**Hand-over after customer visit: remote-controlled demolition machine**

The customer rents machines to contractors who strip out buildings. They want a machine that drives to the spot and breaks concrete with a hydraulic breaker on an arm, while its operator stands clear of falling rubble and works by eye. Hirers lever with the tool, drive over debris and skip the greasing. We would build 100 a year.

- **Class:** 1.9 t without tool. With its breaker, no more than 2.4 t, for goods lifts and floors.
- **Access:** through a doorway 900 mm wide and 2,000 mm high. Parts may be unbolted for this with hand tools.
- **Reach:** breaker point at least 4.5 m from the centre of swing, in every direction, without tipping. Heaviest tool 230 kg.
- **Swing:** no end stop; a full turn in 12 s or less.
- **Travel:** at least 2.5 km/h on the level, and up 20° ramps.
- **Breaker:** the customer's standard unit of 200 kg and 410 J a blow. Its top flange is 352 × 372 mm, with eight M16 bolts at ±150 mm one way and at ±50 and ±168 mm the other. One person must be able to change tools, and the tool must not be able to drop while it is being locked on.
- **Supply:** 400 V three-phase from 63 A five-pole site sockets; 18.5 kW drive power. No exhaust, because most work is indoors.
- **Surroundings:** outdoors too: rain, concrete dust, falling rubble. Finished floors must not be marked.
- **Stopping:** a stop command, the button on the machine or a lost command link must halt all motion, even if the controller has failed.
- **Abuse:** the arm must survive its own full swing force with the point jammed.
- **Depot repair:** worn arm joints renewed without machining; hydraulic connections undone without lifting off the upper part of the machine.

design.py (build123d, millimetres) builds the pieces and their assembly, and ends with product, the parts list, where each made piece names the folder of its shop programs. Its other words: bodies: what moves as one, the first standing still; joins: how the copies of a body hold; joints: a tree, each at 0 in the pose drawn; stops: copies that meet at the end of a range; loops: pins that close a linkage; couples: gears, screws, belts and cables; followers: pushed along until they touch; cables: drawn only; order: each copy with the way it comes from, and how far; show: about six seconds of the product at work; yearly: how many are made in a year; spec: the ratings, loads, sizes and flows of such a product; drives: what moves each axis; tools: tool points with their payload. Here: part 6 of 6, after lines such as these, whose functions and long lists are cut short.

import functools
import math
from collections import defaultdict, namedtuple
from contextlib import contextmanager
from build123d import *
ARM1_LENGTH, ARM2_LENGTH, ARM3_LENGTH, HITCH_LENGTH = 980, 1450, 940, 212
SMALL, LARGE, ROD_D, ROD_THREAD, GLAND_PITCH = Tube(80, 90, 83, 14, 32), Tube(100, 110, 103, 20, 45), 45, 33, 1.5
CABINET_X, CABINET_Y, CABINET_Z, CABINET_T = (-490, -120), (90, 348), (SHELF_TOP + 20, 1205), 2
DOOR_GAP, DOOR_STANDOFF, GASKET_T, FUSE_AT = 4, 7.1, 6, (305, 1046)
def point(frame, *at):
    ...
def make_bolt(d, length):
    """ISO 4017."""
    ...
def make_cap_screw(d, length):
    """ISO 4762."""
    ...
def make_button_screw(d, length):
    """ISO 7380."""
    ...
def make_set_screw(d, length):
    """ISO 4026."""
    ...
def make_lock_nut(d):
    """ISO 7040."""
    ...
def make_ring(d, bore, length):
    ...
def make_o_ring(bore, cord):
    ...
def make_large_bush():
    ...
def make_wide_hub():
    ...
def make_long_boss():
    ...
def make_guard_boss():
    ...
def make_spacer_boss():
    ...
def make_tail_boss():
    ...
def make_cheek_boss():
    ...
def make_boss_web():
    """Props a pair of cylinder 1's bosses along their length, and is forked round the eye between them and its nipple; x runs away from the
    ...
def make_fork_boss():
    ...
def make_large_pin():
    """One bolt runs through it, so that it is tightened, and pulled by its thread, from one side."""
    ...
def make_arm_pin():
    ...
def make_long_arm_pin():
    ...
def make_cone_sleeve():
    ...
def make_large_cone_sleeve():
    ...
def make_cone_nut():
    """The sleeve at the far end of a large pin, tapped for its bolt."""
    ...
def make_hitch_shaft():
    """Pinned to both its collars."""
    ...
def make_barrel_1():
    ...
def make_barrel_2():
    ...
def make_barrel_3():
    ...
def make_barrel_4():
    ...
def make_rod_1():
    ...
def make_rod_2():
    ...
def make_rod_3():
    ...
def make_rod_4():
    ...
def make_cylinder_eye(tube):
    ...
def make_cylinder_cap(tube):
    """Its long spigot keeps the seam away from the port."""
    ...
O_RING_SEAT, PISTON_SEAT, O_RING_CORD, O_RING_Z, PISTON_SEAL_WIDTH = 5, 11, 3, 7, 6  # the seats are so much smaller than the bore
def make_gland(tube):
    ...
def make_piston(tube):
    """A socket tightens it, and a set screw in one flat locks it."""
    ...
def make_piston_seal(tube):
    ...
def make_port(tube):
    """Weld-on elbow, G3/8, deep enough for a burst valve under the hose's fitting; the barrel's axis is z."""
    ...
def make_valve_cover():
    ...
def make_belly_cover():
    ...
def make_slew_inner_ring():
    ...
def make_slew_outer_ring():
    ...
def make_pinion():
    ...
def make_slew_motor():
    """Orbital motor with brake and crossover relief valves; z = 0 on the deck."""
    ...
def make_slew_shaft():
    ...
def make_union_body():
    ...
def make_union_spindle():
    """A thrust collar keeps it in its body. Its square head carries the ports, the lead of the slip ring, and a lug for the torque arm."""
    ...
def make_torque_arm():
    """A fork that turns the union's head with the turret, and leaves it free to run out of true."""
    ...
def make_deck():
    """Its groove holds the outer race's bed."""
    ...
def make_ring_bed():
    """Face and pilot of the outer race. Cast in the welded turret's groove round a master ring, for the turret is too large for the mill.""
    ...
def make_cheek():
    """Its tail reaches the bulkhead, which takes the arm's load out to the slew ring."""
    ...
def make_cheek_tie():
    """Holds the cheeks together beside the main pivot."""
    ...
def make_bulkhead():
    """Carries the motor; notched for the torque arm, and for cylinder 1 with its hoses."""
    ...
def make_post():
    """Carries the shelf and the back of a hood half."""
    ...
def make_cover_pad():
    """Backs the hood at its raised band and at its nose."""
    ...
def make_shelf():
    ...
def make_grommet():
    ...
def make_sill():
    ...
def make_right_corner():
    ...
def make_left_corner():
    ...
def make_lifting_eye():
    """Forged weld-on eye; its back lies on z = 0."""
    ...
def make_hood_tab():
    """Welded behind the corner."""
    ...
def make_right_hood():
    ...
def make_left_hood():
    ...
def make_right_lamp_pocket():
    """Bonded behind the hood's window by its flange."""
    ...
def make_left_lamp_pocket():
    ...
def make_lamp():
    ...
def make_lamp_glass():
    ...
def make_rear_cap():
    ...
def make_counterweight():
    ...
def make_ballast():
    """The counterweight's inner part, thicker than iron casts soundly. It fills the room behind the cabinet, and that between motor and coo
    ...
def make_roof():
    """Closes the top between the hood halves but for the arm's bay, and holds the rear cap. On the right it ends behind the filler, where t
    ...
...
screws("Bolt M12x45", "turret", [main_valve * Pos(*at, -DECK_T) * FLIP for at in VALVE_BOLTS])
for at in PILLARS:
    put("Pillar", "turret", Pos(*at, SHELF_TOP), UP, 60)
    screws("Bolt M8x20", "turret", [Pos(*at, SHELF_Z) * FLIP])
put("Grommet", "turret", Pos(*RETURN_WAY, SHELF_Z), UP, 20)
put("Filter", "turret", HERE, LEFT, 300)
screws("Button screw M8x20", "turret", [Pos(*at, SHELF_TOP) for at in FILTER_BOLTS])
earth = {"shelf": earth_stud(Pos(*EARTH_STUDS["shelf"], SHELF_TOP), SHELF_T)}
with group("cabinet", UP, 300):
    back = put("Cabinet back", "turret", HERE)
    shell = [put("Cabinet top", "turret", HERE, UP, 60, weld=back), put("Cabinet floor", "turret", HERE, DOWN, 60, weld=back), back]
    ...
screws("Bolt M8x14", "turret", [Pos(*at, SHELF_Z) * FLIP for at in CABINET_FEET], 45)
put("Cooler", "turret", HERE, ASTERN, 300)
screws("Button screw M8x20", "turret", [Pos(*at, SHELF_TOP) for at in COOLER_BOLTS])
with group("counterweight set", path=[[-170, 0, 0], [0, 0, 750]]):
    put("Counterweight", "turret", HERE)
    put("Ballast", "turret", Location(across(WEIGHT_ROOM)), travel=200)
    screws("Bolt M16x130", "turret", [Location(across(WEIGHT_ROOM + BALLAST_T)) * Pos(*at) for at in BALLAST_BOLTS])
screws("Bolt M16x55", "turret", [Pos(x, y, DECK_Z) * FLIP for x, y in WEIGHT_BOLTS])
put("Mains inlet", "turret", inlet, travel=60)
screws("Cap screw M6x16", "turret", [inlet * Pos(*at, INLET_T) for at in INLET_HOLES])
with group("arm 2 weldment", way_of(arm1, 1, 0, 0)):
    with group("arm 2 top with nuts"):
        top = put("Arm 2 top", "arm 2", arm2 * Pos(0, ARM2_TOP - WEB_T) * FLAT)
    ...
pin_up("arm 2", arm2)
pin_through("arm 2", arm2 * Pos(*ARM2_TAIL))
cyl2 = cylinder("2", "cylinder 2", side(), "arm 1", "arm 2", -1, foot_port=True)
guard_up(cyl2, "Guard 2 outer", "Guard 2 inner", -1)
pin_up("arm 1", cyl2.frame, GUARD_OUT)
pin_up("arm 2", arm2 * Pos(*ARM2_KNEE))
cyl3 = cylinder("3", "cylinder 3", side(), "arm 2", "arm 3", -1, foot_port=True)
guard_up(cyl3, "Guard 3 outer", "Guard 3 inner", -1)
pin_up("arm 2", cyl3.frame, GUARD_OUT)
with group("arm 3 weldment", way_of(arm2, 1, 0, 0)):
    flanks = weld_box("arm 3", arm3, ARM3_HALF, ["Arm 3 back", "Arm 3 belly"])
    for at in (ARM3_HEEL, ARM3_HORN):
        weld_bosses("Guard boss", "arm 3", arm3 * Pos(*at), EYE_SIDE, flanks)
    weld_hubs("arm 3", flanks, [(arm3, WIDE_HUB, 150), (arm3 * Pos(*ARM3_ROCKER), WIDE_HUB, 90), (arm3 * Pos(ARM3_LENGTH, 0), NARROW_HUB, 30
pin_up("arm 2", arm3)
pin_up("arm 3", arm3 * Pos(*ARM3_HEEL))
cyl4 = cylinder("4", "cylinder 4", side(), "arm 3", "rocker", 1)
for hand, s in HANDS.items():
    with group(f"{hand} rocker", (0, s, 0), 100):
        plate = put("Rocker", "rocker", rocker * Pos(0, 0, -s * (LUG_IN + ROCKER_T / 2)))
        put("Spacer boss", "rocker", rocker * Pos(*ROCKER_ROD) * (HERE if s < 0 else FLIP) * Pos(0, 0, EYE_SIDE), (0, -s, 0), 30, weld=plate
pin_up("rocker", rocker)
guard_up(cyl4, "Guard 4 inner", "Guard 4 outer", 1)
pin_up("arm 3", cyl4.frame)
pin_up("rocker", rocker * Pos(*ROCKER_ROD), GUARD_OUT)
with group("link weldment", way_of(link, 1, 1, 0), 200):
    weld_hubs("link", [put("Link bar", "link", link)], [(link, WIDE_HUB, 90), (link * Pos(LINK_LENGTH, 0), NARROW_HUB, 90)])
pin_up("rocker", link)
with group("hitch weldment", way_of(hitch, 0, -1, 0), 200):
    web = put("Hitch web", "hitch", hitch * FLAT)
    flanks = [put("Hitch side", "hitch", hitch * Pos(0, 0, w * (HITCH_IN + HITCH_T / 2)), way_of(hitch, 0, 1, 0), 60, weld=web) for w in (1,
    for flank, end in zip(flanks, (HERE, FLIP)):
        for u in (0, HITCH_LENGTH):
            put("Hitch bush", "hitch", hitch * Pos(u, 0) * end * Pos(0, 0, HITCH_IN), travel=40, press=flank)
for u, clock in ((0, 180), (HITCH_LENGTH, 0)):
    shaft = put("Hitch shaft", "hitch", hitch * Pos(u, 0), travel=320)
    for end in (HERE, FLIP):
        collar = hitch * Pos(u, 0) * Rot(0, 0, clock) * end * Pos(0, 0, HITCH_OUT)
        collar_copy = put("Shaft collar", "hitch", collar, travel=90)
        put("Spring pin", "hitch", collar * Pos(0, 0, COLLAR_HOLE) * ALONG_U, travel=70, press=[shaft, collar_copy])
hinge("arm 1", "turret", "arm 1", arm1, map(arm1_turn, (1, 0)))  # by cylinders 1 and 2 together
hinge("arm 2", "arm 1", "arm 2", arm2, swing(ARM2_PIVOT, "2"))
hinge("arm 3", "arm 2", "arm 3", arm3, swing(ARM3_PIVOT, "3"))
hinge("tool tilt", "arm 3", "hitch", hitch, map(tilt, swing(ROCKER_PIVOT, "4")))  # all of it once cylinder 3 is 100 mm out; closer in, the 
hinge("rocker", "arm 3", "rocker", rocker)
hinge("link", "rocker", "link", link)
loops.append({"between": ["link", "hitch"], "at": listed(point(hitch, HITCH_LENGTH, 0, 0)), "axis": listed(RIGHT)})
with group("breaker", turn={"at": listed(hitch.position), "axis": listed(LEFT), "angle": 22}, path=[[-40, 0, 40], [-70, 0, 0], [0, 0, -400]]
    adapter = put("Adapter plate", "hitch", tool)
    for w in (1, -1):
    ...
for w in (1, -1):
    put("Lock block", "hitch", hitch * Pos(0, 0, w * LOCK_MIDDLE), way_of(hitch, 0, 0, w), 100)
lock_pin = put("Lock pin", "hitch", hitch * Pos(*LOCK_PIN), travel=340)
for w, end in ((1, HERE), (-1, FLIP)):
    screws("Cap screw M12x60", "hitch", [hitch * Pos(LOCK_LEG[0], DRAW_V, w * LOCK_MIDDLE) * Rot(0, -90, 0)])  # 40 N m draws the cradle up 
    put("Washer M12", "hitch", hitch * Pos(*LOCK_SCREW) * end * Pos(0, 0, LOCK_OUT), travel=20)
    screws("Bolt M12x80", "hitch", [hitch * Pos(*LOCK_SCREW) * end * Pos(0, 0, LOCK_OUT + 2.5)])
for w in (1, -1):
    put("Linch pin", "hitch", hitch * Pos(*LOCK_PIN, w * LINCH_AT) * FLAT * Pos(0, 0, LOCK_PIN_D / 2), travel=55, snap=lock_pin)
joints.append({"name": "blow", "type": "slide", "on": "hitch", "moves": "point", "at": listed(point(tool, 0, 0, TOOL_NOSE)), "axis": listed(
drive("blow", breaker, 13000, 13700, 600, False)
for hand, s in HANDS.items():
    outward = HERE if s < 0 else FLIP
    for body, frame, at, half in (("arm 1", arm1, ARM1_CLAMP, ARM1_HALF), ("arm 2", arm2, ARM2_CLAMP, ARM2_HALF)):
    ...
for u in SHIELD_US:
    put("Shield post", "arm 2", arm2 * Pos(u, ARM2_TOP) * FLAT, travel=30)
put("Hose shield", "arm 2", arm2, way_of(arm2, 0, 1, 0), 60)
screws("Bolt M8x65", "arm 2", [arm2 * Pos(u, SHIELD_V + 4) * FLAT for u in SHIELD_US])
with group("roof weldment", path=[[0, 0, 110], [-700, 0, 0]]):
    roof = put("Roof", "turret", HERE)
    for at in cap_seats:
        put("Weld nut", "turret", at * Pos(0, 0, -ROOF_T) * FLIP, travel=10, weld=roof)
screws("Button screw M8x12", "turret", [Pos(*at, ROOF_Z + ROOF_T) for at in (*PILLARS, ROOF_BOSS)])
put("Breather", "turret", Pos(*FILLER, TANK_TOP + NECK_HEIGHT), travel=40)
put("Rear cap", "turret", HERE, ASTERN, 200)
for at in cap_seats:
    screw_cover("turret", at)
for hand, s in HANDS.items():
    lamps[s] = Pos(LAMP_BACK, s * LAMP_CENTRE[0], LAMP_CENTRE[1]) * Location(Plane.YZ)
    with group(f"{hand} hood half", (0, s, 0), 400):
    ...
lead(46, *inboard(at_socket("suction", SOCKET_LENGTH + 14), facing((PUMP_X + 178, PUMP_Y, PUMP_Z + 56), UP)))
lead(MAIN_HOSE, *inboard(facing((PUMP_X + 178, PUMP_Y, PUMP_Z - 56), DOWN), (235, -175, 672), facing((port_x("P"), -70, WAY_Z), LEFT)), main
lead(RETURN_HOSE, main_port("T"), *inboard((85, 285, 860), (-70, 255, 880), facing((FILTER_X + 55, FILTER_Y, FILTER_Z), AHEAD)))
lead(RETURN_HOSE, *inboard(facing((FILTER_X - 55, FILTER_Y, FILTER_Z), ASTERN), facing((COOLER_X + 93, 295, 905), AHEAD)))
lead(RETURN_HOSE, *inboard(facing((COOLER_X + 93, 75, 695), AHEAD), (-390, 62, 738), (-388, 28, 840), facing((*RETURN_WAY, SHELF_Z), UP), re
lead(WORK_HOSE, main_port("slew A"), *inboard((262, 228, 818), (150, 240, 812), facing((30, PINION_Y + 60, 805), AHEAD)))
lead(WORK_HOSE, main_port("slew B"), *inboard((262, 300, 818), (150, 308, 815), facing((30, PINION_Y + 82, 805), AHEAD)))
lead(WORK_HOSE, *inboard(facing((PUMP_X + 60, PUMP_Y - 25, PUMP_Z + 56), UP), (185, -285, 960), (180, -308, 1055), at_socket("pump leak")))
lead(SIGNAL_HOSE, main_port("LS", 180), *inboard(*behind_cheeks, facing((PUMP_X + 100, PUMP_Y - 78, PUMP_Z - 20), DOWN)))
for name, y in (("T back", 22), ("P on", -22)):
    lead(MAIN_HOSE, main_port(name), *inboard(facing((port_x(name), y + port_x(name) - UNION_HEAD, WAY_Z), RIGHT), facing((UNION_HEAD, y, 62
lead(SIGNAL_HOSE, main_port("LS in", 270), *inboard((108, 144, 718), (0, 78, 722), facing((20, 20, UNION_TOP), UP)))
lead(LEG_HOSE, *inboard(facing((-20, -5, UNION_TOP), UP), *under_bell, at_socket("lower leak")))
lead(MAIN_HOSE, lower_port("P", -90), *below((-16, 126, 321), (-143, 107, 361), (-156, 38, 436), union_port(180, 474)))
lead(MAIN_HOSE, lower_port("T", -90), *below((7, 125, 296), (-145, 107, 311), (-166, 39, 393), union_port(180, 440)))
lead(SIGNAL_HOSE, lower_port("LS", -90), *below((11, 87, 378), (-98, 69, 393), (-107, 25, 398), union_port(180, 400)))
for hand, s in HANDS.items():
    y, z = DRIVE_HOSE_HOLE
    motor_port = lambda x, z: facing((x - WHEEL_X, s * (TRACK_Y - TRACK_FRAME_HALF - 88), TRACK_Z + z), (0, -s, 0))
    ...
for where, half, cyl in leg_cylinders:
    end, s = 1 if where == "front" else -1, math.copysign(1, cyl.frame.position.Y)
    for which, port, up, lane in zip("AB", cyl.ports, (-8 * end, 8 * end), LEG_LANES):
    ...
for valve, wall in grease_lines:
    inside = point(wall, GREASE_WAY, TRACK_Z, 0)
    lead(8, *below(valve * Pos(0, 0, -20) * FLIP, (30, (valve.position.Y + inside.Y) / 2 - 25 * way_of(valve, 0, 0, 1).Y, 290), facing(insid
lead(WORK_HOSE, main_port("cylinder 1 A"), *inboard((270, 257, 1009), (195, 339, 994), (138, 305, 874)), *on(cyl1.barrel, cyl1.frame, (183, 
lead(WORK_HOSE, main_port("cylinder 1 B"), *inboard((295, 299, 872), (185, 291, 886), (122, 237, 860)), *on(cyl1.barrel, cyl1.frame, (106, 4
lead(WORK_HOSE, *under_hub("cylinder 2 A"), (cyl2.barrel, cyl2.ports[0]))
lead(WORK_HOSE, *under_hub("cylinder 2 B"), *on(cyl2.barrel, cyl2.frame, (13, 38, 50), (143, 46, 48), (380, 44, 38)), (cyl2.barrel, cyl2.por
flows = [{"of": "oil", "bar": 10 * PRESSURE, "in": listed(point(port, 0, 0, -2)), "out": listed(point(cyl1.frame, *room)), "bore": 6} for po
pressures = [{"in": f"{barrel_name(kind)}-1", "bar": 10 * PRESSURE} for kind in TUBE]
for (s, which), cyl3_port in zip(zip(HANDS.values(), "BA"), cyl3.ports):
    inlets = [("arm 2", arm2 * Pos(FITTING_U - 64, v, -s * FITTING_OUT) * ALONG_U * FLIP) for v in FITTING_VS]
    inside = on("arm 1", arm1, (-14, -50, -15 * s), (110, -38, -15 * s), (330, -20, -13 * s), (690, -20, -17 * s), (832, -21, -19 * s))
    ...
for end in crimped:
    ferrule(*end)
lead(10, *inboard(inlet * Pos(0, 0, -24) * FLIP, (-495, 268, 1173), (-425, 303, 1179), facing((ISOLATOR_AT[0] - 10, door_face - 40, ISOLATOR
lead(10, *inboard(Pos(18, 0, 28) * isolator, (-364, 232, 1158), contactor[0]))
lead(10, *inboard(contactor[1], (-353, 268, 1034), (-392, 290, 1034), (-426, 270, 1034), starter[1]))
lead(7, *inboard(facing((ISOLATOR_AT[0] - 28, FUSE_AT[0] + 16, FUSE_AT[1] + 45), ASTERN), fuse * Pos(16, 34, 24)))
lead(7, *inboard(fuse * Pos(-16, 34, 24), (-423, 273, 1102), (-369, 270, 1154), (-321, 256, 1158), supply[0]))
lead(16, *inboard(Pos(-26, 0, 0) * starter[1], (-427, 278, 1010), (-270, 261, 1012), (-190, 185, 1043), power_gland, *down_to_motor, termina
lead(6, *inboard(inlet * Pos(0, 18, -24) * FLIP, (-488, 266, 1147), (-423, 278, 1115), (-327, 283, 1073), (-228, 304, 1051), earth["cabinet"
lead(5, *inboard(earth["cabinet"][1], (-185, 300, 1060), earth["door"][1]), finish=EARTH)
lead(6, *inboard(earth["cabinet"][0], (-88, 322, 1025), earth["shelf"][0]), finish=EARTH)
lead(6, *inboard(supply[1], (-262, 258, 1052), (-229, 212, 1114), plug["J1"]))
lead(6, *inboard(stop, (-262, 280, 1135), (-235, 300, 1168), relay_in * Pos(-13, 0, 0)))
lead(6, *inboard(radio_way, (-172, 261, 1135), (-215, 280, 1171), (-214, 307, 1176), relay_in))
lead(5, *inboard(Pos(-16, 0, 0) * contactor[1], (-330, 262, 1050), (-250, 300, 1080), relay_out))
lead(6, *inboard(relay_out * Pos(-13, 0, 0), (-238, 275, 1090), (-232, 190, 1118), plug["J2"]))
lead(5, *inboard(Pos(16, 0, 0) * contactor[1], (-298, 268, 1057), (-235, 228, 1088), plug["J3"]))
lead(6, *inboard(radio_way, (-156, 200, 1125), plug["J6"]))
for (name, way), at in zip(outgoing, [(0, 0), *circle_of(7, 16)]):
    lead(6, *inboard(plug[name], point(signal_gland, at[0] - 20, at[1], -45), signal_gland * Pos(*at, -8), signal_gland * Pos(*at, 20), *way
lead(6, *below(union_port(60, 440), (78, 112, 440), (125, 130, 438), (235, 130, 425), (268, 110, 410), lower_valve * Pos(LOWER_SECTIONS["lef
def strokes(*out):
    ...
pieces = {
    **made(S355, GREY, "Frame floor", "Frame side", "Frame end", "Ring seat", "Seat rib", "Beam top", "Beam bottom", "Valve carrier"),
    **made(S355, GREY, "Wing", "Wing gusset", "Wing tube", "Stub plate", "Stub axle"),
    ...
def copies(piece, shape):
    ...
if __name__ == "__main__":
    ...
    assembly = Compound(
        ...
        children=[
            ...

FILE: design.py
            *copies("Valve cover", make_valve_cover()),  # Valve cover
            *copies("Bolt M10x20", make_bolt(10, 20)),  # Bolt M10x20
            *copies("Belly cover", make_belly_cover()),  # Belly cover
            *copies("Union body", make_union_body()),  # Union body
            *copies("Union spindle", make_union_spindle()),  # Union spindle
            *copies("Slew inner ring", make_slew_inner_ring()),  # Slew inner ring
            *copies("Slew outer ring", make_slew_outer_ring()),  # Slew outer ring
            *copies("Cap screw M12x50", make_cap_screw(12, 50)),  # Cap screw M12x50
            *copies("Deck", make_deck()),  # Deck
            *copies("Cheek", make_cheek()),  # Cheek
            *copies("Cheek tie", make_cheek_tie()),  # Cheek tie
            *copies("Cheek boss", make_cheek_boss()),  # Cheek boss
            *copies("Boss web", make_boss_web()),  # Boss web
            *copies("Spacer boss", make_spacer_boss()),  # Spacer boss
            *copies("Bulkhead", make_bulkhead()),  # Bulkhead
            *copies("Shelf", make_shelf()),  # Shelf
            *copies("Post", make_post()),  # Post
            *copies("Cover pad", make_cover_pad()),  # Cover pad
            *copies("Sill", make_sill()),  # Sill
            *copies("Right corner", make_right_corner()),  # Right corner
            *copies("Hood tab", make_hood_tab()),  # Hood tab
            *copies("Lifting eye", make_lifting_eye()),  # Lifting eye
            *copies("Left corner", make_left_corner()),  # Left corner
            *copies("Ring bed", make_ring_bed()),  # Ring bed
            *copies("Bolt M12x60", make_bolt(12, 60)),  # Bolt M12x60
            *copies("Torque arm", make_torque_arm()),  # Torque arm
            *copies("Barrel 1", make_barrel_1()),  # Barrel 1
            *copies("Large cylinder cap", make_cylinder_cap(LARGE)),  # Large cylinder cap
            *copies("Large cylinder eye", make_cylinder_eye(LARGE)),  # Large cylinder eye
            *copies("Large bush", make_large_bush()),  # Large bush
            *copies("Large cylinder port", make_port(LARGE)),  # Large cylinder port
            *copies("Rod 1", make_rod_1()),  # Rod 1
            *copies("Large gland", make_gland(LARGE)),  # Large gland
            *copies("Large gland O-ring", make_o_ring(LARGE.bore - O_RING_SEAT, O_RING_CORD)),  # Large gland O-ring
            *copies("Large piston", make_piston(LARGE)),  # Large piston
            *copies("Large piston seal", make_piston_seal(LARGE)),  # Large piston seal
            *copies("Large pin", make_large_pin()),  # Large pin
            *copies("Cone nut", make_cone_nut()),  # Cone nut
            *copies("Large cone sleeve", make_large_cone_sleeve()),  # Large cone sleeve
            *copies("Bolt M16x200", make_bolt(16, 200)),  # Bolt M16x200
            *copies("Arm pin", make_arm_pin()),  # Arm pin
            *copies("Cone sleeve", make_cone_sleeve()),  # Cone sleeve
            *copies("Arm 1 side", make_arm_1_side()),  # Arm 1 side
            *copies("Arm 1 front", make_arm_1_front()),  # Arm 1 front
            *copies("Arm 1 back", make_arm_1_back()),  # Arm 1 back
            *copies("Long boss", make_long_boss()),  # Long boss
            *copies("Wide hub", make_wide_hub()),  # Wide hub
            *copies("Bell housing", make_bell_housing()),  # Bell housing
            *copies("Centring ring", make_centring_ring()),  # Centring ring
            *copies("Motor", make_motor()),  # Motor
            *copies("Motor rotor", make_motor_rotor()),  # Motor rotor
            *copies("Coupling", make_coupling()),  # Coupling
            *copies("Set screw M10x16", make_set_screw(10, 16)),  # Set screw M10x16
            *copies("Bolt M16x55", make_bolt(16, 55)),  # Bolt M16x55
            *copies("Pump", make_pump()),  # Pump
            *copies("Pump shaft", make_pump_shaft()),  # Pump shaft
            *copies("Slew motor", make_slew_motor()),  # Slew motor
            *copies("Slew motor shaft", make_slew_shaft()),  # Slew motor shaft
            *copies("Pinion", make_pinion()),  # Pinion
            *copies("Cap screw M12x30", make_cap_screw(12, 30)),  # Cap screw M12x30
            *copies("Main valve", make_main_valve()),  # Main valve
            *copies("Bolt M12x45", make_bolt(12, 45)),  # Bolt M12x45
            *copies("Pillar", make_pillar()),  # Pillar
            *copies("Bolt M8x20", make_bolt(8, 20)),  # Bolt M8x20
            *copies("Grommet", make_grommet()),  # Grommet
            *copies("Filter", make_filter()),  # Filter
            *copies("Button screw M8x20", make_button_screw(8, 20)),  # Button screw M8x20
            *copies("Tank bottom", make_tank_bottom()),  # Tank bottom
            *copies("Tank top", make_tank_top()),  # Tank top
            *copies("Tank inner wall", make_tank_inner_wall()),  # Tank inner wall
            *copies("Tank outer wall", make_tank_outer_wall()),  # Tank outer wall
            *copies("Tank baffle", make_tank_baffle()),  # Tank baffle
            *copies("Manhole ring", make_manhole_ring()),  # Manhole ring
            *copies("Manhole gasket", make_manhole_gasket()),  # Manhole gasket
            *copies("Manhole cover", make_manhole_cover()),  # Manhole cover
            *copies("Strainer", make_strainer()),  # Strainer
            *copies("Sight glass", make_sight_glass()),  # Sight glass
            *copies("Bolt M8x16", make_bolt(8, 16)),  # Bolt M8x16
            *copies("Suction socket", make_tank_socket(SUCTION_THREAD)),  # Suction socket
            *copies("Tank socket", make_tank_socket(SOCKET_THREAD)),  # Tank socket
            *copies("Filler neck", make_filler_neck()),  # Filler neck
            *copies("Tank boss", make_tank_boss()),  # Tank boss
            *copies("Level switch", make_level_switch()),  # Level switch
            *copies("Drain plug", make_drain_plug()),  # Drain plug
            *copies("Bolt M6x16", make_bolt(6, 16)),  # Bolt M6x16
            *copies("Lock nut M6", make_lock_nut(6)),  # Lock nut M6
            *copies("Cabinet back", make_cabinet_back()),  # Cabinet back
            *copies("Cabinet top", make_cabinet_top()),  # Cabinet top
            *copies("Cabinet floor", make_cabinet_floor()),  # Cabinet floor
            *copies("Cabinet rear", make_cabinet_rear()),  # Cabinet rear
            *copies("Inlet tube", make_inlet_tube()),  # Inlet tube
            *copies("Inlet plate", make_inlet_plate()),  # Inlet plate
            *copies("Cabinet front", make_cabinet_front()),  # Cabinet front
            *copies("Clinch standoff M4x6", make_ring(DOOR_STANDOFF, 4, CABINET_T + DOOR_GAP)),  # Clinch standoff M4x6
            *copies("Rubber mount", make_rubber_mount()),  # Rubber mount
            *copies("Button screw M8x10", make_button_screw(8, 10)),  # Button screw M8x10
            *copies("Mains inlet", make_inlet()),  # Mains inlet
            *copies("Cap screw M6x16", make_cap_screw(6, 16)),  # Cap screw M6x16
            *copies("Cap screw M5x10", make_cap_screw(5, 10)),  # Cap screw M5x10
            *copies("Radio receiver", make_radio()),  # Radio receiver
            *copies("Soft starter", make_soft_starter()),  # Soft starter
            *copies("Contactor", make_contactor()),  # Contactor
            *copies("Power supply", make_power_supply()),  # Power supply
            *copies("Circuit breaker", make_circuit_breaker()),  # Circuit breaker
            *copies("Safety relay", make_safety_relay()),  # Safety relay
            *copies("Standoff", make_standoff()),  # Standoff
            *copies("Cap screw M3x6", make_cap_screw(3, 6)),  # Cap screw M3x6
            *copies("Control board", make_control_board()),  # Control board
            *copies("Cable gland", make_cable_gland()),  # Cable gland
            *copies("Gland nut", make_gland_nut()),  # Gland nut
            *copies("Door gasket", make_door_gasket()),  # Door gasket
            *copies("Cabinet door", make_cabinet_door()),  # Cabinet door
            *copies("Isolator handle", make_isolator_handle()),  # Isolator handle
            *copies("Isolator", make_isolator()),  # Isolator
            *copies("Stop button", make_stop_button()),  # Stop button
            *copies("Stop contacts", make_stop_contacts()),  # Stop contacts
            *copies("Cap screw M4x8", make_cap_screw(4, 8)),  # Cap screw M4x8
            *copies("Bolt M8x14", make_bolt(8, 14)),  # Bolt M8x14
            *copies("Cooler", make_cooler()),  # Cooler
            *copies("Counterweight", make_counterweight()),  # Counterweight
            *copies("Ballast", make_ballast()),  # Ballast
            *copies("Bolt M16x130", make_bolt(16, 130)),  # Bolt M16x130
            *copies("Arm 2 top", make_arm_2_top()),  # Arm 2 top
            *copies("Arm 2 side", make_arm_2_side()),  # Arm 2 side
            *copies("Arm 2 bottom", make_arm_2_bottom()),  # Arm 2 bottom
            *copies("Fork boss", make_fork_boss()),  # Fork boss
            *copies("Tail boss", make_tail_boss()),  # Tail boss
            *copies("Guard boss", make_guard_boss()),  # Guard boss
            *copies("Barrel 2", make_barrel_2()),  # Barrel 2
            *copies("Guard 2 stud", make_stud("Guard 2 stud")),  # Guard 2 stud
            *copies("Rod 2", make_rod_2()),  # Rod 2
            *copies("Guard 2 inner", make_guard_2_inner()),  # Guard 2 inner
            *copies("Guard 2 outer", make_guard_2_outer()),  # Guard 2 outer
            *copies("Long arm pin", make_long_arm_pin()),  # Long arm pin
            *copies("Barrel 3", make_barrel_3()),  # Barrel 3
            *copies("Guard 3 stud", make_stud("Guard 3 stud")),  # Guard 3 stud
            *copies("Rod 3", make_rod_3()),  # Rod 3

            *copies("Guard 3 inner", make_guard_3_inner()),  # Guard 3 inner
            *copies("Guard 3 outer", make_guard_3_outer()),  # Guard 3 outer
            *copies("Arm 3 side", make_arm_3_side()),  # Arm 3 side
            *copies("Arm 3 back", make_arm_3_back()),  # Arm 3 back
            *copies("Arm 3 belly", make_arm_3_belly()),  # Arm 3 belly
            *copies("Barrel 4", make_barrel_4()),  # Barrel 4
            *copies("Guard 4 stud", make_stud("Guard 4 stud")),  # Guard 4 stud
            *copies("Rod 4", make_rod_4()),  # Rod 4
            *copies("Rod stud", make_stud("Rod stud")),  # Rod stud
            *copies("Rocker", make_rocker()),  # Rocker
            *copies("Guard 4 inner", make_guard_4_inner()),  # Guard 4 inner
            *copies("Guard 4 outer", make_guard_4_outer()),  # Guard 4 outer
            *copies("Link bar", make_link_bar()),  # Link bar
            *copies("Hitch web", make_hitch_web()),  # Hitch web
            *copies("Hitch side", make_hitch_side()),  # Hitch side
            *copies("Hitch bush", make_hitch_bush()),  # Hitch bush
            *copies("Hitch shaft", make_hitch_shaft()),  # Hitch shaft
            *copies("Shaft collar", make_shaft_collar()),  # Shaft collar
            *copies("Spring pin", make_spring_pin()),  # Spring pin
            *copies("Adapter plate", make_adapter_plate()),  # Adapter plate
            *copies("Adapter hook", make_adapter_hook()),  # Adapter hook
            *copies("Cradle cap", make_cradle_cap()),  # Cradle cap
            *copies("Breaker", make_breaker()),  # Breaker
            *copies("Breaker point", make_point()),  # Breaker point
            *copies("Bolt M16x70", make_bolt(16, 70)),  # Bolt M16x70
            *copies("Lock nut M16", make_lock_nut(16)),  # Lock nut M16
            *copies("Lock block", make_lock_block()),  # Lock block
            *copies("Lock pin", make_lock_pin()),  # Lock pin
            *copies("Linch pin", make_linch_pin()),  # Linch pin
            *copies("Cap screw M12x60", make_cap_screw(12, 60)),  # Cap screw M12x60
            *copies("Washer M12", make_ring(24, 13, 2.5)),  # Washer M12
            *copies("Bolt M12x80", make_bolt(12, 80)),  # Bolt M12x80
            *copies("Hose clamp", make_hose_clamp()),  # Hose clamp
            *copies("Cap screw M8x45", make_cap_screw(8, 45)),  # Cap screw M8x45
            *copies("Fitting plate", make_fitting_plate()),  # Fitting plate
            *copies("Fitting wall", make_fitting_wall()),  # Fitting wall
            *copies("Fitting shield", make_fitting_shield()),  # Fitting shield
            *copies("Bolt M10x16", make_bolt(10, 16)),  # Bolt M10x16
            *copies("Coupler", make_coupler()),  # Coupler
            *copies("Shield post", make_shield_post()),  # Shield post
            *copies("Hose shield", make_hose_shield()),  # Hose shield
            *copies("Bolt M8x65", make_bolt(8, 65)),  # Bolt M8x65
            *copies("Roof", make_roof()),  # Roof
            *copies("Button screw M8x12", make_button_screw(8, 12)),  # Button screw M8x12
            *copies("Breather", make_breather()),  # Breather
            *copies("Rear cap", make_rear_cap()),  # Rear cap
            *copies("Right hood", make_right_hood()),  # Right hood
            *copies("Right lamp pocket", make_right_lamp_pocket()),  # Right lamp pocket
            *copies("Work lamp", make_lamp()),  # Work lamp
            *copies("Work lamp glass", make_lamp_glass()),  # Work lamp glass
            *copies("Washer M6", make_ring(12, 6.4, 1.6)),  # Washer M6
            *copies("Left hood", make_left_hood()),  # Left hood
            *copies("Left lamp pocket", make_left_lamp_pocket()),  # Left lamp pocket
        ]
    )

product = {
    "name": "Remote demolition robot with hydraulic breaker",
    "yearly": 100,
    "pieces": pieces,
    "bodies": dict(bodies),
    "joins": joins,
    "joints": joints,
    "stops": stops,
    "loops": loops,
    "couples": couples,
    "followers": followers,
    "drives": drives,
    "tools": [{"on": "Hitch side-1", "at": listed(point(hitch, HITCH_LENGTH / 2, 0, 0)), "payload_kg": 230}],  # the heaviest tool: it hangs in place of the breaker, not with it
    "cables": cables,
    "order": order,
    "show": [
        {"move": {"slew": -30, "pump": 720, **strokes(350, 309, 400, 0)}, "seconds": 1.5},
        {"move": {"slew": -60, "pump": 1440, **strokes(230, 260, 63, 50)}, "seconds": 1.2},
        *({"move": {"blow": stroke}, "seconds": 0.1} for stroke in (30, 0) * 4),
        {"move": {"slew": 25, "right track": 180, "left track": 180, "rear right leg cylinder stroke": -150, **strokes(-79, -240, 160, -90)}, "seconds": 1.5},
        {"move": {"slew": 0, "pump": 2880, "rear right leg cylinder stroke": 0, **strokes(0, 0, 0, 0)}, "seconds": 1},
    ],
    "spec": {"grams": 2155000, "volts": 400, "watts": 18500, "use": "outdoor", "flows": flows, "loads": pressures},  # 1930 kg, and 225 for breaker and adapter
}
